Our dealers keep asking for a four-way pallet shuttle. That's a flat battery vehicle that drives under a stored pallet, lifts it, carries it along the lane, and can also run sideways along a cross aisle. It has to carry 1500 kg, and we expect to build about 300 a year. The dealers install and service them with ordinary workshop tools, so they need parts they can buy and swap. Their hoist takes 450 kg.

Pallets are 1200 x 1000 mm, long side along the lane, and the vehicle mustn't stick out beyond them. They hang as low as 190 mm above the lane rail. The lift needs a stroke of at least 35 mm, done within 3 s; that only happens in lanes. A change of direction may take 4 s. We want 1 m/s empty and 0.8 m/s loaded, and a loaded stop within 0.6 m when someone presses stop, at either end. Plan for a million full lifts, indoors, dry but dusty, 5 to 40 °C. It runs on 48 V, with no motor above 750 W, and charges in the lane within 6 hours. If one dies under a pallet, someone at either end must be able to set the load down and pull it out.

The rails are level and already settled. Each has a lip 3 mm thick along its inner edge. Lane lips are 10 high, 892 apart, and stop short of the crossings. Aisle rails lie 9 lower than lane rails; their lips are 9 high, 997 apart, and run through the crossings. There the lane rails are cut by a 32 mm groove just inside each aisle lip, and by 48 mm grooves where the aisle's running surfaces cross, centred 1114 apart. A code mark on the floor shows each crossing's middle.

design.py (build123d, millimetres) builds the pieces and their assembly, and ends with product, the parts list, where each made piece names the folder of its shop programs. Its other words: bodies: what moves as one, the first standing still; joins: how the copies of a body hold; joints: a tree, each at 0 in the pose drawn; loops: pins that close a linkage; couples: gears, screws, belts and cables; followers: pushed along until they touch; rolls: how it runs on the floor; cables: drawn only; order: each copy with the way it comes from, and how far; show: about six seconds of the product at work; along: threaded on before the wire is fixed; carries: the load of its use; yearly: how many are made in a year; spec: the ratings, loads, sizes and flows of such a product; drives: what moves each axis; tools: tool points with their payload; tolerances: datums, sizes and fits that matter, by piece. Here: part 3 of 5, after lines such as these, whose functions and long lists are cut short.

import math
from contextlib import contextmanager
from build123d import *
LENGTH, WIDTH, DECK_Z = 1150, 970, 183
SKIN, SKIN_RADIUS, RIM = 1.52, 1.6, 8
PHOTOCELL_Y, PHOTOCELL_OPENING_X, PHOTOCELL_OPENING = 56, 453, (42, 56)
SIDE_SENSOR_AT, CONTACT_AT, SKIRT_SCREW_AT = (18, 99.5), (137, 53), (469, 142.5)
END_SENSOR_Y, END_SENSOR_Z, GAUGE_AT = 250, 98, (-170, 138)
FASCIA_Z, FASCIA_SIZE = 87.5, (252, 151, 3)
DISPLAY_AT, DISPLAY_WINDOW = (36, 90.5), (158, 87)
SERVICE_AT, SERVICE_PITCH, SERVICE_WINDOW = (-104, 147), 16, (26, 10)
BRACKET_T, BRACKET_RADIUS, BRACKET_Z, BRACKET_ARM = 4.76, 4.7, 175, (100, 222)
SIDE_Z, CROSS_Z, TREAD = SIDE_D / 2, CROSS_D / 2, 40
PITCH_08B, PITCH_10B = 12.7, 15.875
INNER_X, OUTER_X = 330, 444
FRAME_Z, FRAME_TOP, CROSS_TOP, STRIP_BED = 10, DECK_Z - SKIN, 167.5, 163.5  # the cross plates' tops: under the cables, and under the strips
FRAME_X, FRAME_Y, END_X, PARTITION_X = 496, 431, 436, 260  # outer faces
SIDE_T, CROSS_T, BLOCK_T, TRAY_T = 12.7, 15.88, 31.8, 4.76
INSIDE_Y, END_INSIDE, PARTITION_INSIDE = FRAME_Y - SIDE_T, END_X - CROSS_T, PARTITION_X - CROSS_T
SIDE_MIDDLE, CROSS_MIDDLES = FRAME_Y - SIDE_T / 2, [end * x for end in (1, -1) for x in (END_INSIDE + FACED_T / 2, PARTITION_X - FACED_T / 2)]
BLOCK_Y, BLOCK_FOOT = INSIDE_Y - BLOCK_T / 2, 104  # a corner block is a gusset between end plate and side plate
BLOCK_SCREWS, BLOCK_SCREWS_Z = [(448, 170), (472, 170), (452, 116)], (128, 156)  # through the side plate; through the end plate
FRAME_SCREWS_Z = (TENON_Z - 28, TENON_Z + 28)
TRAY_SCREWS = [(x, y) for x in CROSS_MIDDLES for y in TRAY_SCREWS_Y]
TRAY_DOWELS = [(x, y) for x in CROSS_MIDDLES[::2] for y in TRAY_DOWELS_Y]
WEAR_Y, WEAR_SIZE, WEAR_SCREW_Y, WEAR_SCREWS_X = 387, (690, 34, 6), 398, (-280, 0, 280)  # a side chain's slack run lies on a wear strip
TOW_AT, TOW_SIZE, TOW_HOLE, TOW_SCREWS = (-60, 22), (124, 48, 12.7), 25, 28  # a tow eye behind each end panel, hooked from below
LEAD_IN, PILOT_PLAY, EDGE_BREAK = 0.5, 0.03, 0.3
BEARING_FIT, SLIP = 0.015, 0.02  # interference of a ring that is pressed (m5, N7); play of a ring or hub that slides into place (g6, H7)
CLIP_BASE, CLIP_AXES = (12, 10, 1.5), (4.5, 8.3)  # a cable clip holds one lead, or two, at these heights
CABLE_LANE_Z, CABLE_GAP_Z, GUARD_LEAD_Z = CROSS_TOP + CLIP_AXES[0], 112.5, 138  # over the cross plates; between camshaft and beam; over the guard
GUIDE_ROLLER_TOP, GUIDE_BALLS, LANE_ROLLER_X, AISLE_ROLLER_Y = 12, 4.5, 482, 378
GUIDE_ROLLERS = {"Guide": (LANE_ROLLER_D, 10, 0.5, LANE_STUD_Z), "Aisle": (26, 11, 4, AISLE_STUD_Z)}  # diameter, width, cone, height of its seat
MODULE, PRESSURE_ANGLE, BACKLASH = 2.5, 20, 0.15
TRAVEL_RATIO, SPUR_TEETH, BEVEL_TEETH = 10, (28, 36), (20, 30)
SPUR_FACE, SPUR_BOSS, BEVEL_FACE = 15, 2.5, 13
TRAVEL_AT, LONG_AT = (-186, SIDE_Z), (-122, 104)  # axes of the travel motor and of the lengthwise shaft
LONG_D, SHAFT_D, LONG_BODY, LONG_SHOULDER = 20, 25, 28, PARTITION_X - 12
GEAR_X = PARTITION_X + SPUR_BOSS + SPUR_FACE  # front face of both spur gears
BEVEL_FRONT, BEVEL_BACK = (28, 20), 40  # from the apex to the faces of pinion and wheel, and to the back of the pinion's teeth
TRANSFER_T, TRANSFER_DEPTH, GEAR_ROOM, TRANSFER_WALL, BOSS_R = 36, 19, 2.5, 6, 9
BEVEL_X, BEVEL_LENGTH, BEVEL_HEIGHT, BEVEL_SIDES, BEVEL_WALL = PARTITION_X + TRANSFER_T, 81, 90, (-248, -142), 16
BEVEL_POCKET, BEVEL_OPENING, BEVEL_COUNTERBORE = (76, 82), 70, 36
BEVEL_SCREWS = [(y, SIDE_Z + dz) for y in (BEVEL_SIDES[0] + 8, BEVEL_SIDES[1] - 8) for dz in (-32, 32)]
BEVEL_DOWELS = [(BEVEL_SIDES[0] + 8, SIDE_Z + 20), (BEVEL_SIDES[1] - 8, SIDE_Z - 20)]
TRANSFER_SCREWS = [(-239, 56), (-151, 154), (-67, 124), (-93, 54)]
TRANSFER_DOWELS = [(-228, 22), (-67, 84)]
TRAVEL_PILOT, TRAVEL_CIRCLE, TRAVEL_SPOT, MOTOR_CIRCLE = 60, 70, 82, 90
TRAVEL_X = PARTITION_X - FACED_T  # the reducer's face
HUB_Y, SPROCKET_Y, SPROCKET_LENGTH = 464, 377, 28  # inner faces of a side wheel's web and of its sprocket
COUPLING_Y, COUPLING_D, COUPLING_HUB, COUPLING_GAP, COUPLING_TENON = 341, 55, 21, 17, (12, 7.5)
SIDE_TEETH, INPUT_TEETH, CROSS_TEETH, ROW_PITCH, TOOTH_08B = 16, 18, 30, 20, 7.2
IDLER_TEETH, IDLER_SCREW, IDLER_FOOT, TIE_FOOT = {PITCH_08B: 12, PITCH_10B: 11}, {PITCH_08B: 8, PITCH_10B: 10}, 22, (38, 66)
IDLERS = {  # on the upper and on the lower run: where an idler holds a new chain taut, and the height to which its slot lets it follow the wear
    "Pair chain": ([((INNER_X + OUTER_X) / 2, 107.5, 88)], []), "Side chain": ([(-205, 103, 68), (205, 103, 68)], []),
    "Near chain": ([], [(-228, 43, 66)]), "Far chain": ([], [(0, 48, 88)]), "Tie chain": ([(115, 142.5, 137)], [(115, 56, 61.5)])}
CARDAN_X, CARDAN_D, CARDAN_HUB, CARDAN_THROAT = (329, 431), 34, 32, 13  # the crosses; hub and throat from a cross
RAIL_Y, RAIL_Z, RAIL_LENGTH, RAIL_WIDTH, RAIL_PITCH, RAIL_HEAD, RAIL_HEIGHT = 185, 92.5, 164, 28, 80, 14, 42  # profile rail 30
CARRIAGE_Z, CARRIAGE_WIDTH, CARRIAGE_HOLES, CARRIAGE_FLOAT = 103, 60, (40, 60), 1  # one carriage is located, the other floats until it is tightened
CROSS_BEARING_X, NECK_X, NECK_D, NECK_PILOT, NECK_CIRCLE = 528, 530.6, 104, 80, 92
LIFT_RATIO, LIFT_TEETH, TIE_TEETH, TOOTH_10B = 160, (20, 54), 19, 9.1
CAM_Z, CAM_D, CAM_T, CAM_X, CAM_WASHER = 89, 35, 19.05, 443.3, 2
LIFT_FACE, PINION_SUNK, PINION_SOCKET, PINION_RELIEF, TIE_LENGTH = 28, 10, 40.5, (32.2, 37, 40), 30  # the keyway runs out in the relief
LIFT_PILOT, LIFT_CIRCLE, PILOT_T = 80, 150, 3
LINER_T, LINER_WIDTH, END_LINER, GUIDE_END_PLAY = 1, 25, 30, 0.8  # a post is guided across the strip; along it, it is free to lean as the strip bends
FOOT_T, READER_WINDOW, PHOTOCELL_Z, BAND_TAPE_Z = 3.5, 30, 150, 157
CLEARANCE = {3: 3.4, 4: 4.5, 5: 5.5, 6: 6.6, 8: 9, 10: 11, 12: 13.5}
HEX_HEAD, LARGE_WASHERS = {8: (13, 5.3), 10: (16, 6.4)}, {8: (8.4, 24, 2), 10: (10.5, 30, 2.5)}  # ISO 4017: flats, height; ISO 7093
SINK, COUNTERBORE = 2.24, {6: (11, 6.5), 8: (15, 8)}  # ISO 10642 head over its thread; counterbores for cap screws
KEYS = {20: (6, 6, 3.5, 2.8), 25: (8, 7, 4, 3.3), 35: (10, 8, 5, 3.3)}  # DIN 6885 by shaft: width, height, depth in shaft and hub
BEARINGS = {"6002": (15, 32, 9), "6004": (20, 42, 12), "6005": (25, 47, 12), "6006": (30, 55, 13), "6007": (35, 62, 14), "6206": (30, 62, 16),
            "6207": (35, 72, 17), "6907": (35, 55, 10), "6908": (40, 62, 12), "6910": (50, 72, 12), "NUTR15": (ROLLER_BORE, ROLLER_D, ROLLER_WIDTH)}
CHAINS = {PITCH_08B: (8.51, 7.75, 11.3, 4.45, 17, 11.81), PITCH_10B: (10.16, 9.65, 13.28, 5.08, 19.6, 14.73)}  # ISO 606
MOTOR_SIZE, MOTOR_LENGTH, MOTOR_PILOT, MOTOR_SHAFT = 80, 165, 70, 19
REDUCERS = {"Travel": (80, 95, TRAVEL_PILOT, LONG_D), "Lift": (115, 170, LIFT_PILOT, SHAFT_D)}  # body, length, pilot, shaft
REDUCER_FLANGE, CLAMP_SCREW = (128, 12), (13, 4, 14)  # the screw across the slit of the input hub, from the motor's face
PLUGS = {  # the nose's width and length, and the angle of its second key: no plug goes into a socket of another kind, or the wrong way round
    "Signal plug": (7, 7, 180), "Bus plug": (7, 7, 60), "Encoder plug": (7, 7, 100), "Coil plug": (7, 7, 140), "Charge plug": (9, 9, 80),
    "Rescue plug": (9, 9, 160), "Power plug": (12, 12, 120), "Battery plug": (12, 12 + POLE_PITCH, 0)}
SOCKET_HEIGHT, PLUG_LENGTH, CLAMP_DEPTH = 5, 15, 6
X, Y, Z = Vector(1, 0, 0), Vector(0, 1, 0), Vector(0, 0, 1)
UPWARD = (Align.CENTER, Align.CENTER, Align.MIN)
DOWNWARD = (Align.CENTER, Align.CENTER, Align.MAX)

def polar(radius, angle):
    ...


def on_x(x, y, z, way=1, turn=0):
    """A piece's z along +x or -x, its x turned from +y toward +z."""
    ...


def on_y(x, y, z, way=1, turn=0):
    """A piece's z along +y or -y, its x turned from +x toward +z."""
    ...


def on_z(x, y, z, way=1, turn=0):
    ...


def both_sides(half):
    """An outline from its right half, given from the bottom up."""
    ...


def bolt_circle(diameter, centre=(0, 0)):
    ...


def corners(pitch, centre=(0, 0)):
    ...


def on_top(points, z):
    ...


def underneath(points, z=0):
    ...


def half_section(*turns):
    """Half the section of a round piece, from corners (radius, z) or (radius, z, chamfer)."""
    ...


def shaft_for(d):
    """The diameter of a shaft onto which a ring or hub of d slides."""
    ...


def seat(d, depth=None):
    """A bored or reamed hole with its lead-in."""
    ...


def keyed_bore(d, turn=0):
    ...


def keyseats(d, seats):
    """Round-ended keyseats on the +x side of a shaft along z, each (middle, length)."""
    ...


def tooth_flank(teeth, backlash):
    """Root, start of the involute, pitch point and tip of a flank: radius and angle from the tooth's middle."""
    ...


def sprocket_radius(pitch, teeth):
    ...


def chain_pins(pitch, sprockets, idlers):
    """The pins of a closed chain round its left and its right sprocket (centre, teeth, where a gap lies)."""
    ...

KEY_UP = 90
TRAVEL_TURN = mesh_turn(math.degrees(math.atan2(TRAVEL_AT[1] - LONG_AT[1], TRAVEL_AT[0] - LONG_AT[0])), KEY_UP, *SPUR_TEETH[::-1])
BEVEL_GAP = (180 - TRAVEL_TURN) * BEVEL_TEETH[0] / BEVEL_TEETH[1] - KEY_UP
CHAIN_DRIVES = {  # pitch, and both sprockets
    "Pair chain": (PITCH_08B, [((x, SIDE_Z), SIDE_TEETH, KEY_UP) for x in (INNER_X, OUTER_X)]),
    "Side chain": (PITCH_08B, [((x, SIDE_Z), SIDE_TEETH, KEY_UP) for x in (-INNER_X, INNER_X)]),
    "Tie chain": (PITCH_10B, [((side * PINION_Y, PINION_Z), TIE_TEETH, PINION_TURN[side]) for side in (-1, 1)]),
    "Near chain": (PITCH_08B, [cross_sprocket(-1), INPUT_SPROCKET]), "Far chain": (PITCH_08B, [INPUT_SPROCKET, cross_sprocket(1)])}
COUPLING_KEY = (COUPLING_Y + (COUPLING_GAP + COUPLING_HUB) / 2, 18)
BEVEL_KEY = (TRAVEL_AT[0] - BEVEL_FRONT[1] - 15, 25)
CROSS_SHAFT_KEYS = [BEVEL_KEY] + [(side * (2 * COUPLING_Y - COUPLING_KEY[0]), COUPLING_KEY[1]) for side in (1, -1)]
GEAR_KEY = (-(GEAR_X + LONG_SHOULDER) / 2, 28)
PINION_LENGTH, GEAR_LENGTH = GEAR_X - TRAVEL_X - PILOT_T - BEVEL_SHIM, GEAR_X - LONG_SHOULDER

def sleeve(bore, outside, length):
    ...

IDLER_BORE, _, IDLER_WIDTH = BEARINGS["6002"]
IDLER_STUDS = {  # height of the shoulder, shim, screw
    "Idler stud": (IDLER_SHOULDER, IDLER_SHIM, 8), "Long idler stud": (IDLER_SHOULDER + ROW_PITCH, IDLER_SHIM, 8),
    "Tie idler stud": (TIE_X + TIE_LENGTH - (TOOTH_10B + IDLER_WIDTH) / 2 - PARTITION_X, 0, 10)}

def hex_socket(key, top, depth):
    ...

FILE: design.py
def make_cable_clip():
    """The leads run along x, and are pushed in through the slit."""
    middle = sum(CLIP_AXES) / 2
    with BuildPart() as clip:
        Box(*CLIP_BASE, align=UPWARD)
        with BuildSketch(Plane.YZ):
            with Locations((0, middle)):
                SlotCenterToCenter(CLIP_AXES[1] - CLIP_AXES[0], 8, rotation=90)
                SlotCenterToCenter(CLIP_AXES[1] - CLIP_AXES[0], 5.6, rotation=90, mode=Mode.SUBTRACT)
                Rectangle(CLIP_BASE[1], 1, align=(Align.MIN, Align.CENTER), mode=Mode.SUBTRACT)
        extrude(amount=CLIP_BASE[0] / 4, both=True)
    return clip.part


def make_liner(length):
    with BuildPart() as liner:
        Box(length, LINER_WIDTH, LINER_T, align=UPWARD)
    return liner.part


def make_eye_plug():
    with BuildPart() as plug:
        revolve(half_section((0, -12), (6, -12, 0.8), (6, 0), (10, 0), (10, 2, 1), (0, 2)))
        extrude(hex_socket(6, 2, 5), amount=5, mode=Mode.SUBTRACT)
    return plug.part


# ============================================================================================== Bought: bearings, guides, drive parts
def race(code, play):
    """The line between a bearing's rings, round the row of balls, from z = 0 up."""
    bore, outside, width = BEARINGS[code]
    land, balls = [bore / 2 + share * (outside - bore) / 2 + play for share in (0.28, 0.65)]
    return [(land, 0.3 * width - play), (balls, 0.3 * width - play), (balls, 0.7 * width + play), (land, 0.7 * width + play)]


def make_inner_ring(code):
    bore, _, width = BEARINGS[code]
    line = race(code, 0)
    with BuildPart() as ring:
        revolve(half_section((bore / 2, 0, 0.5), (line[0][0], 0), *line, (line[0][0], width), (bore / 2, width, 0.5)))
    return ring.part


def make_outer_ring(code):
    """With its two seals, which lie a little below its faces; a track roller's ring is narrower than its inner ring."""
    bore, outside, width = BEARINGS[code]
    line, r, land, back = race(code, 0.03), outside / 2, outside / 2 - 0.14 * (outside - bore), 0.5 if code == "NUTR15" else 0
    with BuildPart() as ring:
        revolve(half_section((line[0][0], 0.8), (land, 0.8), (land, back), (r, back, 0.5), (r, width - back, 0.5), (land, width - back),
                             (land, width - 0.8), (line[0][0], width - 0.8), *line[::-1]))
    return ring.part


def make_guide_stud(kind):
    _, width, _, height = GUIDE_ROLLERS[kind]
    end = height - GUIDE_ROLLER_TOP + width
    balls = height - GUIDE_ROLLER_TOP + GUIDE_BALLS
    with BuildPart() as stud:
        revolve(half_section((0, -12), (4, -12, 0.6), (4, 0), (7, 0), (7, balls - 2), (10, balls - 2), (10, balls + 2), (7, balls + 2), (7, end), (0, end)))
        extrude(hex_socket(5, end, 4), amount=4, mode=Mode.SUBTRACT)
    return stud.part


def make_guide_roller(kind):
    """z = 0 at its row of balls."""
    d, width, cone, _ = GUIDE_ROLLERS[kind]
    with BuildPart() as roller:
        revolve(half_section((7.03, GUIDE_BALLS - width), (d / 2, GUIDE_BALLS - width, cone), (d / 2, GUIDE_BALLS, 0.5), (7.03, GUIDE_BALLS),
                             (7.03, 2.03), (10.03, 2.03), (10.03, -2.03), (7.03, -2.03)))
    return roller.part


def rail_section(play):
    wide, waist = RAIL_WIDTH / 2 + play, 10.25 + play
    with BuildSketch(Plane.YZ) as section:
        Polygon(*both_sides([(wide, -play), (wide, 12), (waist, 15.3), (waist, 17.7), (wide, 21), (wide, 25 + play), (wide - 1, 26 + play)]), align=None)
    return section.sketch


def make_rail():
    with BuildPart() as rail:
        extrude(rail_section(0), amount=RAIL_LENGTH / 2, both=True)
        with Locations((0, 0, 26)), GridLocations(RAIL_PITCH, 0, 2, 1):
            CounterBoreHole(CLEARANCE[8] / 2, 7, 26 - RAIL_HEAD)
    return rail.part


def make_carriage():
    with BuildPart() as carriage:
        with Locations((0, 0, 6)):
            Box(93, CARRIAGE_WIDTH, RAIL_HEIGHT - 6, align=UPWARD)
            Box(120.4, CARRIAGE_WIDTH - 1.5, RAIL_HEIGHT - 8, align=UPWARD)  # end caps
        extrude(rail_section(0.05), amount=RAIL_LENGTH, both=True, mode=Mode.SUBTRACT)
        with on_top(corners(CARRIAGE_HOLES[::-1]), RAIL_HEIGHT):
            Hole(4, 10)
    return carriage.part


COLLARS = {LONG_D: (32, 14), SHAFT_D: (40, 16)}  # DIN 705: outside, width


def make_collar(d):
    outside, width = COLLARS[d]
    with BuildPart() as collar:
        add(sleeve(d, outside, width))
        with Locations(on_x(outside / 2, 0, width / 2)):
            Hole(3, outside / 2)
    return collar.part


def make_coupling_hub():
    """Of an Oldham coupling, whose middle is the origin. Its tenon lies at 45 degrees to its keyway, so that two hubs cross."""
    face, (wide, high) = COUPLING_GAP / 2, COUPLING_TENON
    with BuildPart() as hub:
        with BuildSketch(Plane.XY.offset(face)):
            Circle(COUPLING_D / 2)
            Rectangle(COUPLING_D, wide, rotation=45, mode=Mode.INTERSECT)
        extrude(amount=-high)
        with Locations((0, 0, face)):
            Cylinder(COUPLING_D / 2, COUPLING_HUB, align=UPWARD)
        with Locations((0, 0, face + COUPLING_HUB)):
            seat(SHAFT_D)
        extrude(keyed_bore(SHAFT_D), amount=face + COUPLING_HUB, mode=Mode.SUBTRACT)
        with Locations(on_x(COUPLING_D / 2, 0, face + COUPLING_HUB / 2)):
            Hole(2.5, COUPLING_D / 2)
    return hub.part


def make_coupling_disc():
    wide, high = COUPLING_TENON
    with BuildPart() as disc:
        Cylinder(COUPLING_D / 2, COUPLING_GAP - 0.4)
        Hole(SHAFT_D / 2 + 1)
        for way in (1, -1):
            with Locations(on_z(0, 0, way * (COUPLING_GAP / 2 - high - 0.2), way, way * 45)):
                Box(2 * COUPLING_D, wide + SLIP, COUPLING_GAP, align=UPWARD, mode=Mode.SUBTRACT)
    return disc.part


def sprocket(pitch, teeth, tooth, rows, hub, length):
    """ISO 606 teeth, with a gap on +x; rows are the middles of the rings of teeth."""
    roller = CHAINS[pitch][0]
    radius = sprocket_radius(pitch, teeth)
    tip, root, narrow = radius + 0.3 * roller, radius - 0.3 * pitch, tooth / 2 - 0.13 * pitch
    flare = 20 + 45 / teeth
    seat_end = Vector(radius, 0) + Vector(*polar(0.505 * roller, 90 + flare))
    mouth = seat_end + Vector(*polar(0.55 * roller, flare))
    with BuildPart() as wheel:
        if hub:
            Cylinder(hub / 2, length, align=UPWARD)
        for z in rows:
            revolve(half_section((0, z - tooth / 2), (root, z - tooth / 2), (tip, z - narrow), (tip, z + narrow), (root, z + tooth / 2), (0, z + tooth / 2)))
        with BuildSketch(mode=Mode.PRIVATE) as gap:
            with BuildLine():
                ThreePointArc(seat_end, (radius - 0.505 * roller, 0), (seat_end.X, -seat_end.Y))
                Polyline(seat_end, mouth, (tip + 1, mouth.Y), (tip + 1, -mouth.Y), (mouth.X, -mouth.Y), (seat_end.X, -seat_end.Y))
            make_face()
        with BuildSketch():
            with PolarLocations(0, teeth):
                add(gap.sketch)
        extrude(amount=length, mode=Mode.SUBTRACT)
    return wheel.part


SIDE_ROWS = [SPROCKET_LENGTH - TOOTH_08B / 2 - n * ROW_PITCH for n in (0, 1)]
SPROCKETS = {  # bore; pitch, teeth, tooth width, rows, hub, length
    "Single sprocket": (SHAFT_D, PITCH_08B, SIDE_TEETH, TOOTH_08B, SIDE_ROWS[:1], 45, SPROCKET_LENGTH),
    "Twin sprocket": (SHAFT_D, PITCH_08B, SIDE_TEETH, TOOTH_08B, SIDE_ROWS, 45, SPROCKET_LENGTH),
    "Input sprocket": (LONG_D, PITCH_08B, INPUT_TEETH, TOOTH_08B, [TOOTH_08B / 2 + n * ROW_PITCH for n in (0, 1)], 50, TOOTH_08B + ROW_PITCH),
    "Tie sprocket": (SHAFT_D, PITCH_10B, TIE_TEETH, TOOTH_10B, [TIE_LENGTH - TOOTH_10B / 2], 55, TIE_LENGTH)}


def make_sprocket(name):
    bore, *sizes = SPROCKETS[name]
    with BuildPart() as wheel:
        add(sprocket(*sizes))
        with Locations((0, 0, sizes[-1]), on_z(0, 0, 0, -1)):
            seat(bore)
        extrude(keyed_bore(bore), amount=sizes[-1], mode=Mode.SUBTRACT)
    return wheel.part


def make_plate_sprocket():
    with BuildPart() as wheel:
        add(sprocket(PITCH_08B, CROSS_TEETH, TOOTH_08B, [TOOTH_08B / 2], 0, TOOTH_08B))
        with Locations((0, 0, TOOTH_08B), on_z(0, 0, 0, -1)):
            seat(NECK_PILOT)
        with Locations(*bolt_circle(NECK_CIRCLE)):
            Hole(CLEARANCE[6] / 2)
    return wheel.part


def make_idler(pitch, tooth):
    """A ring of teeth on the outer ring of its sealed bearing."""
    with BuildPart() as wheel:
        with Locations((0, 0, (IDLER_WIDTH - tooth) / 2)):
            add(sprocket(pitch, IDLER_TEETH[pitch], tooth, [tooth / 2], 0, tooth))
        Hole(BEARINGS["6002"][1] / 2 - 1)
        add(make_outer_ring("6002"))
    return wheel.part


def make_chain(name):
    """A closed loop round its sprockets, as they stand on their plate."""
    pitch, sprockets = CHAIN_DRIVES[name]
    roller, inside, over, pin, width, height = CHAINS[pitch]
    with BuildPart() as inner:
        with BuildSketch():
            SlotCenterToCenter(pitch, height)
        extrude(amount=over / 2, both=True)
        Box(3 * pitch, 2 * height, inside, mode=Mode.SUBTRACT)
        with GridLocations(pitch, 0, 2, 1):
            Cylinder(roller / 2, inside)
            Hole(pin / 2 + 0.1)
    with BuildPart() as outer:
        with BuildSketch():
            SlotCenterToCenter(pitch, height)
        extrude(amount=over / 2 + 1.6, both=True)
        Box(3 * pitch, 2 * height, over + 0.1, mode=Mode.SUBTRACT)
        with GridLocations(pitch, 0, 2, 1):
            Cylinder(pin / 2, width)
    pins = chain_pins(pitch, sprockets, IDLERS[name])
    middles = [Plane((a + b) / 2, x_dir=b - a, z_dir=Z).location for a, b in zip(pins, pins[1:] + pins[:1])]
    return Part(Compound([(inner, outer)[n % 2].part.solid().moved(middle) for n, middle in enumerate(middles)]).wrapped)

def bevel_gear(teeth, mate, front, back, hub, bore, gap_turn):
    """The apex lies at the origin; front and back are its two faces along z."""
    cone, reach = math.degrees(math.atan2(teeth, mate)), MODULE * math.hypot(teeth, mate) / 2
    toe = 1 - BEVEL_FACE / reach
    along, outward = Vector(*polar(1, 90 - cone)), Vector(*polar(1, -cone))
    virtual = teeth / math.cos(math.radians(cone))
    root, *flank = [polar(r, 180 / virtual - angle) for r, angle in tooth_flank(virtual, 2 * BACKLASH)]
    half_gap = [(r - MODULE * virtual / 2, across) for r, across in [root] + flank[1:] + [(flank[2][0] + 1, flank[2][1] + 0.6)]]

    def heel(height, scale=1):
        point = (along * reach + outward * height) * scale
        return point.X, point.Y

    def gap_section(scale):
        points = [(heel(height, scale), side * across * scale) for side, way in ((1, 1), (-1, -1)) for height, across in half_gap[::way]]
        return Face(Wire.make_polygon([(r, across, z) for (r, z), across in points]))

    with BuildPart() as gear:
        revolve(half_section((0, front), (heel(-1.5 * MODULE, toe)[0], front), heel(MODULE, toe), heel(MODULE), heel(-1.8 * MODULE),
                             (hub / 2, heel(-1.8 * MODULE)[1]), (hub / 2, back, LEAD_IN), (0, back)))
        gap = loft([gap_section(toe - 0.12), gap_section(1.03)], ruled=True, mode=Mode.PRIVATE)
        with PolarLocations(0, teeth, gap_turn):
            add(gap, mode=Mode.SUBTRACT)
        extrude(keyed_bore(bore), amount=back, mode=Mode.SUBTRACT)
    return gear.part


def make_bevel_pinion():
    return bevel_gear(*BEVEL_TEETH, BEVEL_FRONT[0], INNER_X - GEAR_X, BEARINGS["6907"][0] + BEARING_FIT, LONG_D, 180 / BEVEL_TEETH[0])


def make_bevel_wheel():
    return bevel_gear(*BEVEL_TEETH[::-1], BEVEL_FRONT[1], TRAVEL_AT[0] - BEVEL_SIDES[0] - BEARINGS["6005"][2], 38, SHAFT_D, BEVEL_GAP)


def yoke(length):
    """A fork round the cross at the origin, its pins along x, on a barrel that ends at z = length."""
    with BuildPart() as fork:
        with BuildSketch(Plane.YZ):
            with Locations((0, CARDAN_THROAT / 2)):
                SlotCenterToCenter(CARDAN_THROAT, 16, rotation=90)
            Circle(5, mode=Mode.SUBTRACT)
        extrude(amount=CARDAN_D, both=True)
        Cylinder(CARDAN_D / 2, 2 * CARDAN_THROAT, mode=Mode.INTERSECT)
        Box(22, CARDAN_D, CARDAN_D, mode=Mode.SUBTRACT)
        with Locations((0, 0, CARDAN_THROAT)):
            Cylinder(CARDAN_D / 2, length - CARDAN_THROAT, align=UPWARD)
    return fork.part


def make_cardan_hub():
    with BuildPart() as hub:
        add(yoke(CARDAN_HUB))
        extrude(Pos(0, 0, CARDAN_THROAT) * keyed_bore(LONG_D, 90), amount=CARDAN_HUB, mode=Mode.SUBTRACT)
        with Locations(on_y(0, CARDAN_D / 2, CARDAN_THROAT + 10)):
            Hole(2.5, CARDAN_D / 2)
    return hub.part


def make_cardan_sleeve():
    with BuildPart() as tube:
        add(yoke(70))
        with Locations((0, 0, 70)):
            Box(18.1, 18.1, 48, align=DOWNWARD, mode=Mode.SUBTRACT)
    return tube.part


def make_cardan_slider():
    with BuildPart() as slider:
        add(yoke(23))
        with Locations((0, 0, 23)):
            Box(18, 18, 49, align=UPWARD)
    return slider.part


def make_cardan_cross():
    with BuildPart() as cross:
        for axis in ((90, 0, 0), (0, 90, 0)):
            Cylinder(6.5, 21.9, rotation=axis)
            Cylinder(4.97, 32, rotation=axis)
        Sphere(7.5)
    return cross.part


SIGNAL, BUS, ENCODER, COIL, CHARGE, RESCUE, POWER, TWO_POLE = PLUGS
CLAMP, WIDE_CLAMP = 7, 9  # screw clamps, by their opening
MOTOR_SOCKETS = {"power": ((0, 18, -MOTOR_LENGTH), -Z, POWER), "encoder": ((-20, -15, -MOTOR_LENGTH), -Z, ENCODER),
                 "brake": ((20, -15, -MOTOR_LENGTH), -Z, COIL)}
SWITCH_SOCKETS = {"out": ((0, 0, 25), Z, SIGNAL)}
LIGHT_SOCKETS = {"out": ((6, 0, 7.5), X, SIGNAL)}
NOSE, FASCIA_NOSE = BRACKET_T + SKIN, BRACKET_T + FASCIA_SIZE[2]
SERVO_DRIVE = {"size": (140, 96, 35), "feet": corners((100, 108)), "pockets": [(10 + 8 * n, 22, 35, 4, 40, 20) for n in range(7)],
               "sockets": {"plus": ((-50, -32, 35), Z, CLAMP), "minus": ((-30, -32, 35), Z, CLAMP), "resistor": ((-50, 32, 35), Z, CLAMP),
                           "motor": ((-20, 0, 35), Z, POWER), "can": ((26, -32, 35), Z, BUS), "encoder": ((44, -20, 35), Z, ENCODER),
                           "torque off": ((4, -32, 35), Z, SIGNAL)}}
WINDOW_UNIT = {"size": (64, 23, 14), "feet": [(39, 0), (-39, 0)], "blocks": [(0, 0, 0, 64, 23, 2 * NOSE)], "sockets": {"out": ((0, -11.5, 7), -Y, SIGNAL)}}
UNITS = {  # a case that stands on z = 0, its screw holes, blocks on it and pockets in it (middle, size), and its sockets (place, direction, plug)
    "Battery": {"size": (310, 220, 150), "feet": corners((324, 100)),  # two grips, and a step on top where all its sockets stand under the hatch
                "pockets": [(end * 80, 0, 150, 30, 110, 50) for end in (1, -1)] + [(-155, 0, 150, 90, 220, 90)],
                "sockets": {name: ((x, y, 105), Z, plug) for name, x, y, plug in (
                    ("charge", -132, 99, CHARGE), ("power", -132, 61, TWO_POLE), ("can lift", -132, 21, BUS), ("can", -132, -5, BUS),
                    ("can travel", -122, -93, BUS), ("front button", -144, -93, SIGNAL), ("rear button", -122, -67, SIGNAL))}},
    "Fuse holder": {"size": (80, 30, 35), "feet": [(46, 0), (-46, 0)], "blocks": [(0, 0, 35, 40, 20, 14)],
                    "sockets": {"in": ((30, 0, 35), Z, CLAMP), "out": ((-40, 0, 20), -X, CLAMP)}},
    "Charge fuse": {"size": (36, 28, 22), "feet": [(0, 19), (0, -19)], "blocks": [(0, 8, 22, 24, 6, 10)],
                    "sockets": {name: ((x, -5, 22), Z, CLAMP) for name, x in (("battery", -12), ("near", 2), ("far", 12))}},
    "Rescue relay": {"size": (110, 28, 45), "feet": [(61, 0), (-61, 0)],
                     "sockets": {name: ((x, 0, 45), Z, clamp) for name, x, clamp in (
                         ("drive", -44, WIDE_CLAMP), ("motor", -22, WIDE_CLAMP), ("board", 0, CLAMP), ("front", 18, CLAMP), ("rear", 40, CLAMP))}},
    "Isolator": {"size": (80, 44, 40), "feet": [(46, 0), (-46, 0)], "blocks": [(0, 0, 40, 36, 36, 12), (0, 0, 52, 40, 8, 20)],
                 "sockets": {"in": ((-40, 0, 20), -X, CLAMP), "out": ((30, -22, 20), -Y, CLAMP), "converter": ((-10, -22, 20), -Y, CLAMP)}},
    "Contactor": {"size": (80, 44, 45), "feet": [(46, 0), (-46, 0)],
                  "sockets": {"in": ((30, 0, 45), Z, CLAMP), "out": ((-30, 0, 45), Z, CLAMP), "coil": ((0, 0, 45), Z, COIL),
                              "mirror": ((0, -14, 45), Z, SIGNAL), "in tap": ((21, 22, 15), Y, CLAMP), "out tap": ((-3, 22, 15), Y, CLAMP)}},
    "Precharge relay": {"size": (40, 30, 25), "feet": [(26, 0), (-26, 0)],
                        "sockets": {"in": ((12, -15, 15), -Y, CLAMP), "out": ((-12, -15, 15), -Y, CLAMP), "coil": ((0, 0, 25), Z, COIL)}},
    "Distribution block": {"size": (80, 48, 30), "feet": [(46, 0), (-46, 0)], "blocks": [(0, 0, 30, 4, 48, 16)],
                           "sockets": {"minus converter": ((10, -24, 15), -Y, CLAMP), **{name: ((x, y, 30), Z, CLAMP) for name, x, y in (
                               ("plus", -30, 0), ("plus lift", -16, 14), ("plus travel", -30, -14), ("minus", 30, 0), ("minus lift", 32, -14),
                               ("minus travel", 14, -14))}}},
    "Safety relay": {"size": (110, 44, 45), "feet": [(61, 0), (-61, 0)],
                     "sockets": {**{name: ((x, y, 45), Z, CLAMP) for name, x, y in (
                         ("front stop", -38, 10), ("reset", -38, -10), ("supply", 5, -10), ("safe", 20, -10), ("rear stop", 42, -10))},
                         **{name: ((55, y, z), X, CLAMP) for name, y, z in (("lift", -12, 24), ("mirror", 0, 38), ("travel", 12, 38))}}},
    "Lift servo drive": SERVO_DRIVE, "Travel servo drive": SERVO_DRIVE,
    "Braking resistor": {"size": (130, 40, 25), "feet": [(71, 0), (-71, 0)], "pockets": [(-12, y, 25, 100, 4, 10) for y in (-12, -4, 4, 12)],
                         "sockets": {"in": ((50, 0, 25), Z, CLAMP)}},
    "Code reader": {"size": (44, 36, 50), "feet": [(28, 0), (-28, 0)], "blocks": [(0, 0, 0, 26, 26, 2 * TRAY_T)], "sockets": {"out": ((0, 0, 50), Z, SIGNAL)}},
    "Sensor hub": {"size": (170, 36, 25), "feet": [(91, 0), (-91, 0)],
                   "sockets": {name: ((x, 0, 25), Z, SIGNAL) for name, x in (
                       ("near photocell", -PHOTOCELL_Y), ("trunk", -36), ("near sensor", -18), ("reader", 0), ("radio", 18), ("far sensor", 36),
                       ("far photocell", PHOTOCELL_Y), ("service", 74))}},
    "Controller": {"size": (110, 90, 45), "feet": [(61, 0), (-61, 0)],
                   "sockets": {**{name: ((x, y, 45), Z, SIGNAL) for name, x, y in (
                       ("near sensor", -35, -36), ("service", -35, -18), ("display", -35, 0), ("far sensor", -35, 18), ("switch 1", -35, 36),
                       ("switch 2", -5, 36), ("board", 15, 20), ("trunk", 35, -30))},
                       **{name: ((55, y, 35), X, plug) for name, y, plug in (("near side", -25, SIGNAL), ("can", 10, BUS), ("far side", 28, SIGNAL))}}},
    "Converter": {"size": (110, 44, 30), "feet": [(61, 0), (-61, 0)], "pockets": [(5, y, 30, 44, 4, 10) for y in (-14, -7, 0, 7, 14)],
                  "sockets": {"plus": ((-30, 22, 15), Y, CLAMP), "minus": ((48, 22, 15), Y, CLAMP), "out": ((-30, -8, 30), Z, SIGNAL)}},
    "Side sensor": {"size": (66, 22, WIDTH / 2 - FRAME_Y), "feet": [(39, 0), (-39, 0)],
                    "sockets": {"out": ((CABLE_GAP_Z - SIDE_SENSOR_AT[1], 0, 0), -Z, SIGNAL)}},
    "Charging contacts": {"size": (40, 16, 44), "feet": [(26, 0), (-26, 0)], "blocks": [(x, 0, 44, 15, 12, 8) for x in (10, -10)],
                          "sockets": {"out": ((0, 8, 24), Y, CHARGE)}},
    "Photocell": {"size": (30, 44, 24), "feet": [(21, 0), (-21, 0)], "blocks": [(0, 22, 14, 24, 8, 16)], "sockets": {"out": ((0, -22, 12), -Y, SIGNAL)}},
    "End sensor": {"size": (66, 22, 26), "feet": [(39, 0), (-39, 0)], "blocks": [(0, 0, 0, 66, 22, 2 * NOSE)], "sockets": {"out": ((0, 11, 19), Y, SIGNAL)}},
    "Battery gauge": WINDOW_UNIT, "Radio": WINDOW_UNIT,
    "Touch panel": {"size": (156, 85, 26), "feet": [(85, 0), (-85, 0)], "blocks": [(0, 0, 0, 156, 85, 2 * BRACKET_T)],
                    "sockets": {"bus": ((78, 28, 14), X, SIGNAL), "gauge": ((-78, -35.5, 7), -X, SIGNAL),
                                **{n: ((-78, y, 21), -X, CLAMP) for n, y in enumerate((27.5, 5, -17.5))}}},
    "Service sockets": {"size": (28, 30, 24), "feet": [(24, 7), (24, -7)],
                        "blocks": [(0, side * SERVICE_PITCH / 2, 0, 25, 9, 2 * FASCIA_NOSE) for side in (1, -1)],
                        "pockets": [(0, side * SERVICE_PITCH / 2, -FASCIA_NOSE, 13, 5, 16) for side in (1, -1)],
                        "sockets": {"out": ((14, -7, 15), X, SIGNAL), "rescue": ((14, 7, 15), X, RESCUE)}}}
ON_PANEL = [("End sensor", END_SENSOR_Y, END_SENSOR_Z, 90), ("End sensor", -END_SENSOR_Y, END_SENSOR_Z, -90), ("Battery gauge", *GAUGE_AT, 0),
            ("Touch panel", *DISPLAY_AT, 0), ("Service sockets", *SERVICE_AT, 0)]  # y, z, turn


def feet(name, x, y, turn=0):
    """The screw holes of a unit on the plate that carries it."""
    holes = [Vector(x, y) + Vector(*foot).rotate(Axis.Z, turn) for foot in UNITS[name]["feet"]]
    return [(hole.X, hole.Y) for hole in holes]


def plug_outline(plug, grow=0):
    wide, long, _ = PLUGS[plug]
    with BuildSketch() as outline:
        if long > wide:
            SlotOverall(long + 2 * grow, wide + 2 * grow, rotation=90)
        else:
            Circle(wide / 2 + grow)
    return outline.sketch


def plug_nose(plug):
    """With the keys that code it."""
    wide, _, code = PLUGS[plug]
    with BuildPart() as nose:
        with BuildSketch(Plane.XY.offset(-1)):
            add(plug_outline(plug))
            for angle in {0, code}:
                Rectangle(wide / 2 + 0.8, 1.6, rotation=angle, align=(Align.MIN, Align.CENTER))
        extrude(amount=SOCKET_HEIGHT + 1)
    return nose.part


def add_sockets(sockets):
    for point, direction, plug in sockets.values():
        if plug in PLUGS:
            nose, boss = plug_nose(plug), extrude(plug_outline(plug, 2), amount=SOCKET_HEIGHT, mode=Mode.PRIVATE)
            with Locations(Plane(point, z_dir=direction)):
                add(boss)
                add(nose, mode=Mode.SUBTRACT)
        else:
            with Locations(Plane(point, z_dir=direction)):
                Hole(plug / 2, CLAMP_DEPTH)


def make_plug(plug):
    with BuildPart() as body:
        add(plug_nose(plug))
        with BuildSketch(Plane.XY.offset(SOCKET_HEIGHT)):
            add(plug_outline(plug, 1.5))
        extrude(amount=PLUG_LENGTH - SOCKET_HEIGHT)
        chamfer(body.faces().sort_by(Axis.Z)[-1].edges(), 1.5)
    return body.part


def make_unit(name):
    unit = UNITS[name]
    xs, ys = zip((0, 0), *unit["feet"])
    with BuildPart() as case:
        with BuildSketch():
            RectangleRounded(*unit["size"][:2], 2)
        extrude(amount=unit["size"][2])
        with Locations(((max(xs) + min(xs)) / 2, (max(ys) + min(ys)) / 2)):
            Box(max(xs) - min(xs) + 10, max(ys) - min(ys) + 10, FOOT_T, align=UPWARD)
        with Locations(*unit["feet"]):
            Hole(CLEARANCE[4] / 2, FOOT_T)
        for kind, mode in (("blocks", Mode.ADD), ("pockets", Mode.SUBTRACT)):
            for x, y, z, *size in unit.get(kind, []):
                with Locations((x, y, z)):
                    Box(*size, mode=mode)
        add_sockets(unit["sockets"])
    return case.part


def make_station_switch():
    """z = 0 under its lock nut; it ends 1.5 short of the cam."""
    tip = END_INSIDE - CAM_X + 1.5
    with BuildPart() as switch:
        revolve(half_section((0, tip), (6, tip, 0.5), (6, 25), (0, 25)))
        with BuildSketch():
            RegularPolygon(8.5, 6, major_radius=False)
        extrude(amount=4)
        add_sockets(SWITCH_SOCKETS)
    return switch.part


def make_button():
    with BuildPart() as button:
        revolve(half_section((0, -26), (7, -26), (7, -15), (8, -15), (8, 0), (9, 0), (9, 2, 0.8), (6.3, 2), (6.3, 1.5), (6, 1.5), (6, 2.3), (0, 2.3)))
        with Locations((0, 0, -26)):
            Box(8, 4, 7, align=DOWNWARD)  # solder tabs
    return button.part


def make_button_nut():
    with BuildPart() as nut:
        with BuildSketch():
            RegularPolygon(9, 6, major_radius=False)
            Circle(8, mode=Mode.SUBTRACT)
        extrude(amount=3)
    return nut.part


TAPE_WIDTH, TAPE_T, BAND_TAPE, CORNER_TAPE = 10, 1.5, 960, 100


def make_band_light():
    with BuildPart() as tape:
        Box(BAND_TAPE, TAPE_WIDTH, TAPE_T, align=UPWARD)
    return tape.part


def make_corner_light():
    with BuildPart() as light:
        Box(CORNER_TAPE, TAPE_WIDTH, TAPE_T, align=UPWARD)
        Box(12, 12, 14, align=UPWARD)
        add_sockets(LIGHT_SOCKETS)
    return light.part


def make_motor_stator():
    """Flange 80: pilot 70, four M6 on 90. Behind the windings sit the brake and the encoder."""
    with BuildPart() as stator:
        with BuildSketch():
            RectangleRounded(MOTOR_SIZE, MOTOR_SIZE, 4)
            with Locations(*bolt_circle(MOTOR_CIRCLE)):
                Circle(CLEARANCE[6] / 2, mode=Mode.SUBTRACT)
        extrude(amount=-10)
        with BuildSketch(Plane.XY.offset(-10)):
            Rectangle(MOTOR_SIZE, MOTOR_SIZE)
            with GridLocations(MOTOR_SIZE, MOTOR_SIZE, 2, 2):
                RectangleRounded(30, 30, 7, mode=Mode.SUBTRACT)
        extrude(amount=10 - MOTOR_LENGTH)
        Cylinder(MOTOR_PILOT / 2, PILOT_T, align=UPWARD)
        revolve(half_section((0, -150), (10.03, -150), (10.03, -138), (26, -138), (26, -132), (10.03, -132), (10.03, -112), (23, -112), (23, -12),
                             (10.03, -12), (10.03, PILOT_T), (0, PILOT_T)), mode=Mode.SUBTRACT)
        add_sockets(MOTOR_SOCKETS)
    return stator.part


def make_motor_rotor():
    with BuildPart() as rotor:
        revolve(half_section((0, -149), (10, -149), (10, -137.7), (25, -137.7), (25, -132.3), (10, -132.3), (10, -111.95), (22.5, -111.95), (22.5, -12.05),
                             (10, -12.05), (10, PILOT_T), (MOTOR_SHAFT / 2, PILOT_T), (MOTOR_SHAFT / 2, 35, LEAD_IN), (0, 35)))
    return rotor.part


def make_reducer_case(kind):
    """z = 0 at its mounting face; the motor's adapter is at the other end."""
    body, length, pilot, shaft = REDUCERS[kind]
    neck, inside = shaft / 2 + 4.03, body / 2 - 10
    with BuildPart() as case:
        Cylinder(body / 2, length - 35, align=DOWNWARD)
        Cylinder(pilot / 2, PILOT_T, align=UPWARD)
        with BuildSketch(Plane.XY.offset(-length)):
            RectangleRounded(MOTOR_SIZE, MOTOR_SIZE, 4)
        extrude(amount=35)
        with underneath(bolt_circle(MOTOR_CIRCLE), -length):
            Hole(3, 12)
        with Locations(on_y(CLAMP_SCREW[0], MOTOR_SIZE / 2, CLAMP_SCREW[2] - length)):
            Hole(4, MOTOR_SIZE / 2)  # for the clamping screw's key
        if kind == "Lift":
            with BuildSketch():
                RectangleRounded(REDUCER_FLANGE[0], REDUCER_FLANGE[0], 8)
                with Locations(*bolt_circle(LIFT_CIRCLE)):
                    Circle(CLEARANCE[8] / 2, mode=Mode.SUBTRACT)
            extrude(amount=-REDUCER_FLANGE[1])
        else:
            with Locations(*bolt_circle(TRAVEL_CIRCLE)):
                Hole(3, 12)
        revolve(half_section((0, -length), (MOTOR_PILOT / 2, -length), (MOTOR_PILOT / 2, 4 - length), (20, 4 - length), (20, 40 - length),
                             (12.03, 40 - length), (12.03, 48 - length), (inside, 48 - length), (inside, -18), (neck, -18), (neck, PILOT_T), (0, PILOT_T)),
                mode=Mode.SUBTRACT)
    return case.part


def make_reducer_input(kind):
    """The clamping hub for the motor's shaft, with the sun gear."""
    back = -REDUCERS[kind][1]
    with BuildPart() as hub:
        revolve(half_section((MOTOR_SHAFT / 2, back + 5, LEAD_IN), (17, back + 5), (17, back + 39.95), (12, back + 39.95), (12, back + 47.5),
                             (8, back + 47.5), (8, back + 65), (0, back + 65), (0, back + 36), (MOTOR_SHAFT / 2, back + 36)))
        with Locations((17, 0, back + 5)):
            Box(34, 1.5, 22, align=UPWARD, mode=Mode.SUBTRACT)
        with Locations(on_y(CLAMP_SCREW[0], CLAMP_SCREW[1], back + CLAMP_SCREW[2])):
            Hole(2)
            Hole(CLEARANCE[4] / 2, CLAMP_SCREW[1])
            Cylinder(3.8, 20, align=UPWARD, mode=Mode.SUBTRACT)
    return hub.part


TRAVEL_SHAFT_END, TRAVEL_KEY = INNER_X - BEVEL_FRONT[0] - TRAVEL_X - 0.5, (30, 50)


def make_reducer_output(kind):
    """The planet carrier with the keyed output shaft."""
    body, length, _, shaft = REDUCERS[kind]
    end = TRAVEL_SHAFT_END if kind == "Travel" else 45
    with BuildPart() as output:
        revolve(half_section((0, 66 - length), (8.5, 66 - length), (8.5, 48.05 - length), (body / 2 - 10.5, 48.05 - length), (body / 2 - 10.5, -18.05),
                             (shaft / 2 + 4, -18.05), (shaft / 2 + 4, PILOT_T), (shaft / 2, PILOT_T), (shaft / 2, end, LEAD_IN), (0, end)))
        if kind == "Travel":  # its key goes in after the shim
            extrude(keyseats(shaft, [TRAVEL_KEY]), amount=shaft, mode=Mode.SUBTRACT)
            with Locations((0, 0, end)):
                Hole(4, 17)
        else:
            extrude(keyseats(shaft, [(23.5, 40)]), amount=KEYS[shaft][1])
    return output.part


# ============================================================================================== Where each copy goes, in the order of assembly
PLACES, WHERE, BODIES, JOINS, ORDER = {}, {}, {"frame": []}, [], []
JOINTS, LOOPS, COUPLES, FOLLOWERS, CABLES, PLUGGED = [], [], [], [], [], {}
OPEN_STEPS = [ORDER]
HALVES = {1: Location(), -1: Rot(0, 0, 180)}  # the other side, or the other end, is the same turned half round
END, SIDE = {-1: "front", 1: "rear"}, {-1: "near", 1: "far"}
UP = Z * 200


def place(piece, at, body="frame"):
    PLACES.setdefault(piece, []).append(at)
    copy = f"{piece}-{len(PLACES[piece])}"
    WHERE[copy] = at
    BODIES.setdefault(body, []).append(copy)
    return copy


def step(copies, *moves):
    """The moves lead from the copies' place outward."""
    OPEN_STEPS[-1].append({"put": copies, **({"path": [list(move) for move in moves]} if moves else {})})


def put(piece, at, *moves, body="frame"):
    copy = place(piece, at, body)
    step([copy], *moves)
    return copy


def outward(at, distance):
    return at.z_axis.direction * distance


def fasten(piece, places, body="frame", travel=None, then=()):
    """Screws that all go in the same way; their name ends in their length."""
    copies = [place(piece, at, body) for at in places]
    step(copies, outward(places[0], travel or int(piece.split("x")[-1]) + 2), *then)
    return copies


def around(at, points, z):
    return [at * Pos(x, y, z) for x, y in points]


@contextmanager
def group(name, *moves):
    """What is built aside and goes in as one."""
    OPEN_STEPS.append([])
    yield
    ORDER.append({"group": name, "steps": OPEN_STEPS.pop()})
    step(["@" + name], *moves)


def join(kind, copy, *others):
    JOINS.extend([copy, other, kind] for other in others)


def hinge(name, on, at, axis, **more):
    JOINTS.append({"name": name, "type": "hinge", "on": on, "moves": name, "at": list(at), "axis": list(axis), **more})


def slide(name, on, at, axis, travel, **more):
    JOINTS.append({"name": name, "type": "slide", "on": on, "moves": name, "at": list(at), "axis": list(axis), "range": list(travel), **more})


def bearing(code, at, inner_body, outer_body, *moves):
    title = "Track roller" if code == "NUTR15" else f"Bearing {code}"
    rings = [place(f"{title} inner ring", at, inner_body), place(f"{title} outer ring", at, outer_body)]
    step(rings, *moves)
    return rings


def fitted(rings, shaft, housing, on_shaft):
    """The outer ring slides into its seat; "glue" is a retaining compound that lets go under a puller."""
    join(on_shaft, rings[0], shaft)
    join("glue", rings[1], housing)


def key(shaft_at, d, keyseat, body, *further):
    width, height = KEYS[d][:2]
    return put(f"Key {width}x{height}x{keyseat[1]}", shaft_at * Pos(0, 0, keyseat[0]), shaft_at.x_axis.direction * height, *further, body=body)


def dowels(piece, places, seat_copy, *moves, body="frame"):
    copies = [place(piece, at, body) for at in places]
    step(copies, *moves)
    join("press", seat_copy, *copies)  # m6 pins in H7 holes with retaining compound, drawn at their nominal size


def chain(name, at, body="frame"):
    copy = place(name, at, body)
    OPEN_STEPS[-1].append({"put": [copy], "in_place": "threaded"})  # laid on open and closed by a connecting link
    return copy


def collar(d, at, body, *moves):
    put(f"Set collar {d}", at, *moves, body=body)
    fasten("Set screw M6x8", [at * on_x(shaft_for(d) / 2 + 8, 0, COLLARS[d][1] / 2)], body)


def guide_roller(kind, name, x, y, on):
    middle = Vector(x, y, GUIDE_ROLLER_TOP - GUIDE_BALLS)
    step([place(f"{kind} roller stud", on_z(x, y, GUIDE_ROLLERS[kind][-1], -1), on), place(f"{kind} roller", Pos(middle), name)], -Z * 15)
    hinge(name, on, middle, Z)


def build_frame():
    """Tenons, mortises and bearing seats are milled in one set-up of each plate, so the screwed frame needs no boring."""
    near = on_y(0, -INSIDE_Y, 0, -1)
    plates = {"near": put("Side plate", near)}
    for end, half in HALVES.items():
        plates[END[end]] = put("End plate", half * on_x(END_INSIDE, 0, 0), Y * 15, UP)
    plates["front partition"] = put("Front partition", on_x(-PARTITION_X, 0, 0), Y * 15, UP)
    plates["rear partition"] = put("Rear partition", on_x(PARTITION_INSIDE, 0, 0), Y * 15, UP)
    plates["far"] = put("Side plate", HALVES[-1] * near, Y * 30)
    for side in (-1, 1):
        fasten("Cap screw M8x30", [on_y(x, side * FRAME_Y, z, side) for x in CROSS_MIDDLES for z in FRAME_SCREWS_Z])
        for end in (-1, 1):
            put("Corner block", on_y(0, side * BLOCK_Y, 0, -end, 90 - 90 * end), UP)
            fasten("Cap screw M8x25", [on_x(end * (END_INSIDE + COUNTERBORE[8][1]), side * BLOCK_Y, z, -end) for z in BLOCK_SCREWS_Z], travel=40)
            fasten("Cap screw M8x25", [on_y(end * x, side * FRAME_Y, z, side) for x, z in BLOCK_SCREWS])
            put("Skirt post", on_y(end * SKIRT_SCREW_AT[0], side * FRAME_Y, SKIRT_SCREW_AT[1], side), Y * side * 20)
            fasten("Cap screw M8x60", [on_y(end * SKIRT_SCREW_AT[0], side * (INSIDE_Y - BLOCK_T), SKIRT_SCREW_AT[1], -side)])
            guide_roller("Guide", f"{END[end]} {SIDE[side]} lane roller", end * LANE_ROLLER_X, side * SIDE_MIDDLE, "frame")
    for end in (-1, 1):
        put("Tow eye", on_z(end * END_X, *TOW_AT, 1, 90 - 90 * end), X * end * 20)
        fasten("Cap screw M8x30", [on_x(end * END_INSIDE, TOW_AT[0] + n * TOW_SCREWS / 2, TOW_AT[1], -end) for n in (-1, 1)])
    with group("tray", -Z * 20):
        plates["tray"] = put("Tray", Pos(0, 0, FRAME_Z - TRAY_T))
        for half in HALVES.values():
            put("Wear strip", half * Pos(0, WEAR_Y, FRAME_Z), Z * 20)
            fasten("Cap screw M4x10", [half * Pos(x, WEAR_SCREW_Y, FRAME_Z + WEAR_SIZE[2]) for x in WEAR_SCREWS_X])
    fasten("Sunk screw M5x12", [on_z(x, y, FRAME_Z - TRAY_T, -1) for x, y in TRAY_SCREWS])
    for end in (-1, 1):
        dowels("Dowel 8x20", [Pos(x, y, FRAME_Z - TRAY_T) for x, y in TRAY_DOWELS if x * end > 0], plates[END[end]], -Z * 25)
    return plates


def idler(name, spot, plane, stud, at, thickness, *moves, body="frame", shim_behind=False):
    """A chain's tensioner on a plate of a thickness: pushed along its slot until the chain is taut, and clamped from behind.
    spot is its entry in IDLERS, and plane where the chain lies. Returns its body and its sprocket."""
    (pitch, sprockets), (shoulder, shim, screw) = CHAIN_DRIVES[name], IDLER_STUDS[stud]
    kind, turning = "Tie idler" if name == "Tie chain" else "Idler", f"idler {sum(joint['name'].startswith('idler') for joint in JOINTS) + 1}"
    pin = min(chain_pins(pitch, sprockets, IDLERS[name]), key=lambda pin: (pin - Vector(*spot[:2])).length)
    middle, ring_z, off = (plane * Pos(*spot[:2])).position, shoulder + shim * shim_behind, outward(at, 20)
    ring_at = Plane((at * Pos(0, 0, ring_z)).position, x_dir=(plane * Pos(pin)).position - middle, z_dir=off).location
    with group(turning, *moves):
        put(stud, at, body=body)
        if shim and shim_behind:
            put("Idler shim", at * Pos(0, 0, shoulder), off, body=body)
        parts = [place(f"{kind} ring", ring_at, body), place(f"{kind} sprocket", ring_at, turning)]
        step(parts, off)
        if shim and not shim_behind:
            put("Idler shim", at * Pos(0, 0, shoulder + IDLER_WIDTH), off, body=body)
        put("Shaft circlip 15", at * Pos(0, 0, shoulder + IDLER_WIDTH + shim), off, body=body)
    behind = at * on_z(0, 0, -thickness, -1)
    put(f"Large washer M{screw}", behind, outward(behind, 5), body=body)
    fasten(f"Hex screw M{screw}x{30 if screw == 8 else 35}", [behind * Pos(0, 0, LARGE_WASHERS[screw][2])], body)
    hinge(turning, body, middle, Vector(*map(abs, off.normalized())))
    return turning, parts[1]


def idling(idlers, driver, sprocket_copy, belt):
    """Idlers run on the chain's back, against its sprockets."""
    COUPLES.extend({"follows": body, "drive": driver, "between": [copy, sprocket_copy], "belt": belt, "crossed": True} for body, copy in idlers)


def gearmotor(kind, at, shaft_at, body, ratio, *moves, motor_turn=0):
    """A servo motor on its planetary reducer, whose key hole looks up; returns the motor's two parts."""
    rotor_body, motor_at = f"{kind.lower()} rotor", at * Pos(0, 0, -REDUCERS[kind][1])
    with group(f"{kind.lower()} gearmotor", *moves):
        reducer = [place(f"{kind} reducer case", at), place(f"{kind} reducer input", at, rotor_body), place(f"{kind} reducer output", shaft_at, body)]
        step(reducer)
        motor = [place("Motor stator", motor_at * Rot(0, 0, motor_turn)), place("Motor rotor", motor_at, rotor_body)]
        step(motor, outward(at, -40))
        fasten("Cap screw M6x20", [motor_at * on_z(x, y, -10, -1) for x, y in bolt_circle(MOTOR_CIRCLE)], travel=MOTOR_LENGTH + 15)
        fasten("Cap screw M4x12", [motor_at * on_y(*CLAMP_SCREW)], rotor_body, 60)
        if kind == "Travel":  # the shim sets the bevel pinion's mounting distance, gauged from the partition's datum face
            put("Bevel shim", shaft_at * Pos(0, 0, PILOT_T), outward(at, TRAVEL_SHAFT_END), body=body)
            key(shaft_at, LONG_D, TRAVEL_KEY, body)
    join("clamp", reducer[1], motor[1])
    hinge(rotor_body, "frame", (motor_at * Pos(0, 0, -60)).position, X)
    COUPLES.append({"follows": rotor_body, "drive": body, "ratio": ratio, "between": reducer[1:], "unit": True})
    return motor


def coupling_hub(at, *moves):
    put("Coupling hub", at, *moves, body="lane travel")
    fasten("Set screw M5x5", [at * on_x(on_key(SHAFT_D), 0, COUPLING_KEY[0] - COUPLING_Y)], "lane travel", 15)


def build_travel_drive(plates):
    """Motor, spur stage to the lengthwise shaft, bevel stage to the cross shaft."""
    hinge("lane travel", "frame", (-INNER_X, 0, SIDE_Z), Y)
    hinge("travel pinion", "frame", (-PARTITION_X, *TRAVEL_AT), X)
    hinge("long shaft", "frame", (0, *LONG_AT), X)

    def on_motor_axis(x):
        return on_x(-x, *TRAVEL_AT, -1, TRAVEL_TURN)

    def on_long_axis(x, way=1):
        return on_x(x, *LONG_AT, way, KEY_UP)

    motor = gearmotor("Travel", on_x(-TRAVEL_X, *TRAVEL_AT, -1, 180), on_motor_axis(TRAVEL_X), "travel pinion", TRAVEL_RATIO, X * 60, UP, motor_turn=180)
    fasten("Sunk screw M6x25", [on_x(-PARTITION_X, y, z, -1) for y, z in bolt_circle(TRAVEL_CIRCLE, TRAVEL_AT)])
    join("glue", put("Shaft guard", on_long_axis(0), -X * 2 * END_X), plates["front partition"], plates["rear partition"])
    rings = bearing("6004", on_long_axis(LONG_SHOULDER), "long shaft", "frame", X * 15, UP)  # the shaft's other bearing is in the transfer case
    with group("long shaft", -X * 2 * END_X):
        long_shaft = put("Long shaft", on_long_axis(0), body="long shaft")
        key(on_long_axis(0), SHAFT_D, GEAR_KEY, "long shaft")
    fitted(rings, long_shaft, plates["rear partition"], "glue")
    collar(LONG_D, on_long_axis(PARTITION_X), "long shaft", X * 60, UP)
    gear = put("Travel gear", on_long_axis(-LONG_SHOULDER, -1), -X * 72, UP, body="long shaft")
    join("press", gear, long_shaft)
    pinion = put("Travel pinion", on_motor_axis(GEAR_X - PINION_LENGTH), -X * 56, UP, body="travel pinion")
    with group("bevel pinion", -X * 30, UP):  # a bearing on its hub takes the mesh's load off the reducer
        bevel_pinion = put("Bevel pinion", on_x(-INNER_X, *TRAVEL_AT, 1, TRAVEL_TURN), body="travel pinion")
        outboard = bearing("6907", on_x(BEVEL_BACK - INNER_X, *TRAVEL_AT), "travel pinion", "frame", X * 20)
    put("Large washer M8", on_motor_axis(INNER_X - BEVEL_FRONT[0]), -X * 10, UP, body="travel pinion")
    fasten("Button screw M8x16", [on_motor_axis(INNER_X - BEVEL_FRONT[0] + 2)], "travel pinion")
    dowels("Dowel 6x16", [on_x(-PARTITION_X - 8, y, z) for y, z in TRANSFER_DOWELS], plates["front partition"], -X * 20)
    with group("transfer case", -X * 60, UP):
        case = put("Transfer case", on_x(-BEVEL_X, 0, 0))
        fitted(bearing("6004", on_long_axis(-PARTITION_X - TRANSFER_DEPTH, -1), "long shaft", "frame", X * 40), long_shaft, case, "glue")
        dowels("Dowel 6x16", [on_x(-BEVEL_X - 8, y, z) for y, z in BEVEL_DOWELS], case, -X * 20)
    fasten("Cap screw M6x25", [on_x(-PARTITION_INSIDE, y, z) for y, z in TRANSFER_SCREWS])
    fitted(outboard, bevel_pinion, case, "press")

    def on_cross_axis(y, way=1):
        return on_y(-INNER_X, y, SIDE_Z, way, KEY_UP)

    width = BEARINGS["6005"][2]
    with group("bevel case", -X * 20, UP):
        case = put("Bevel case", on_x(-BEVEL_X - BEVEL_LENGTH, 0, 0))
        bevel_wheel = put("Bevel wheel", on_cross_axis(TRAVEL_AT[0], -1), Y * 6, X * 90, body="lane travel")
        with group("cross shaft", Y * 2 * COUPLING_Y):
            shaft = put("Cross shaft", on_cross_axis(0), body="lane travel")
            key(on_cross_axis(0), SHAFT_D, BEVEL_KEY, "lane travel")
        put("Bevel spacer", on_cross_axis(TRAVEL_AT[0] - BEVEL_FRONT[1]), Y * 2 * COUPLING_Y, body="lane travel")
        for y, side, keyseat in zip(BEVEL_SIDES, (-1, 1), CROSS_SHAFT_KEYS[1:][::-1]):
            off = Y * side * (COUPLING_Y - side * y + 20)
            fitted(bearing("6005", on_cross_axis(y, -side), "lane travel", "frame", off), shaft, case, "glue")
            collar(SHAFT_D, on_cross_axis(y, side), "lane travel", off)
            key(on_cross_axis(0), SHAFT_D, keyseat, "lane travel")
            coupling_hub(on_cross_axis(side * COUPLING_Y, -side), Y * side * 40)
            put("Coupling disc", on_cross_axis(side * COUPLING_Y), Y * side * 20, body="lane travel")
    fasten("Cap screw M6x55", [on_x(BEVEL_COUNTERBORE - BEVEL_X - BEVEL_LENGTH, y, z, -1) for y, z in BEVEL_SCREWS], travel=160)
    COUPLES.insert(0, {"follows": "travel pinion", "drive": "lane travel", "ratio": BEVEL_TEETH[1] / BEVEL_TEETH[0], "between": [bevel_pinion, bevel_wheel]})
    COUPLES.append({"follows": "long shaft", "drive": "travel pinion", "ratio": -SPUR_TEETH[0] / SPUR_TEETH[1], "between": [gear, pinion]})
    return motor


CAMSHAFT = {1: "lift", -1: "near camshaft"}
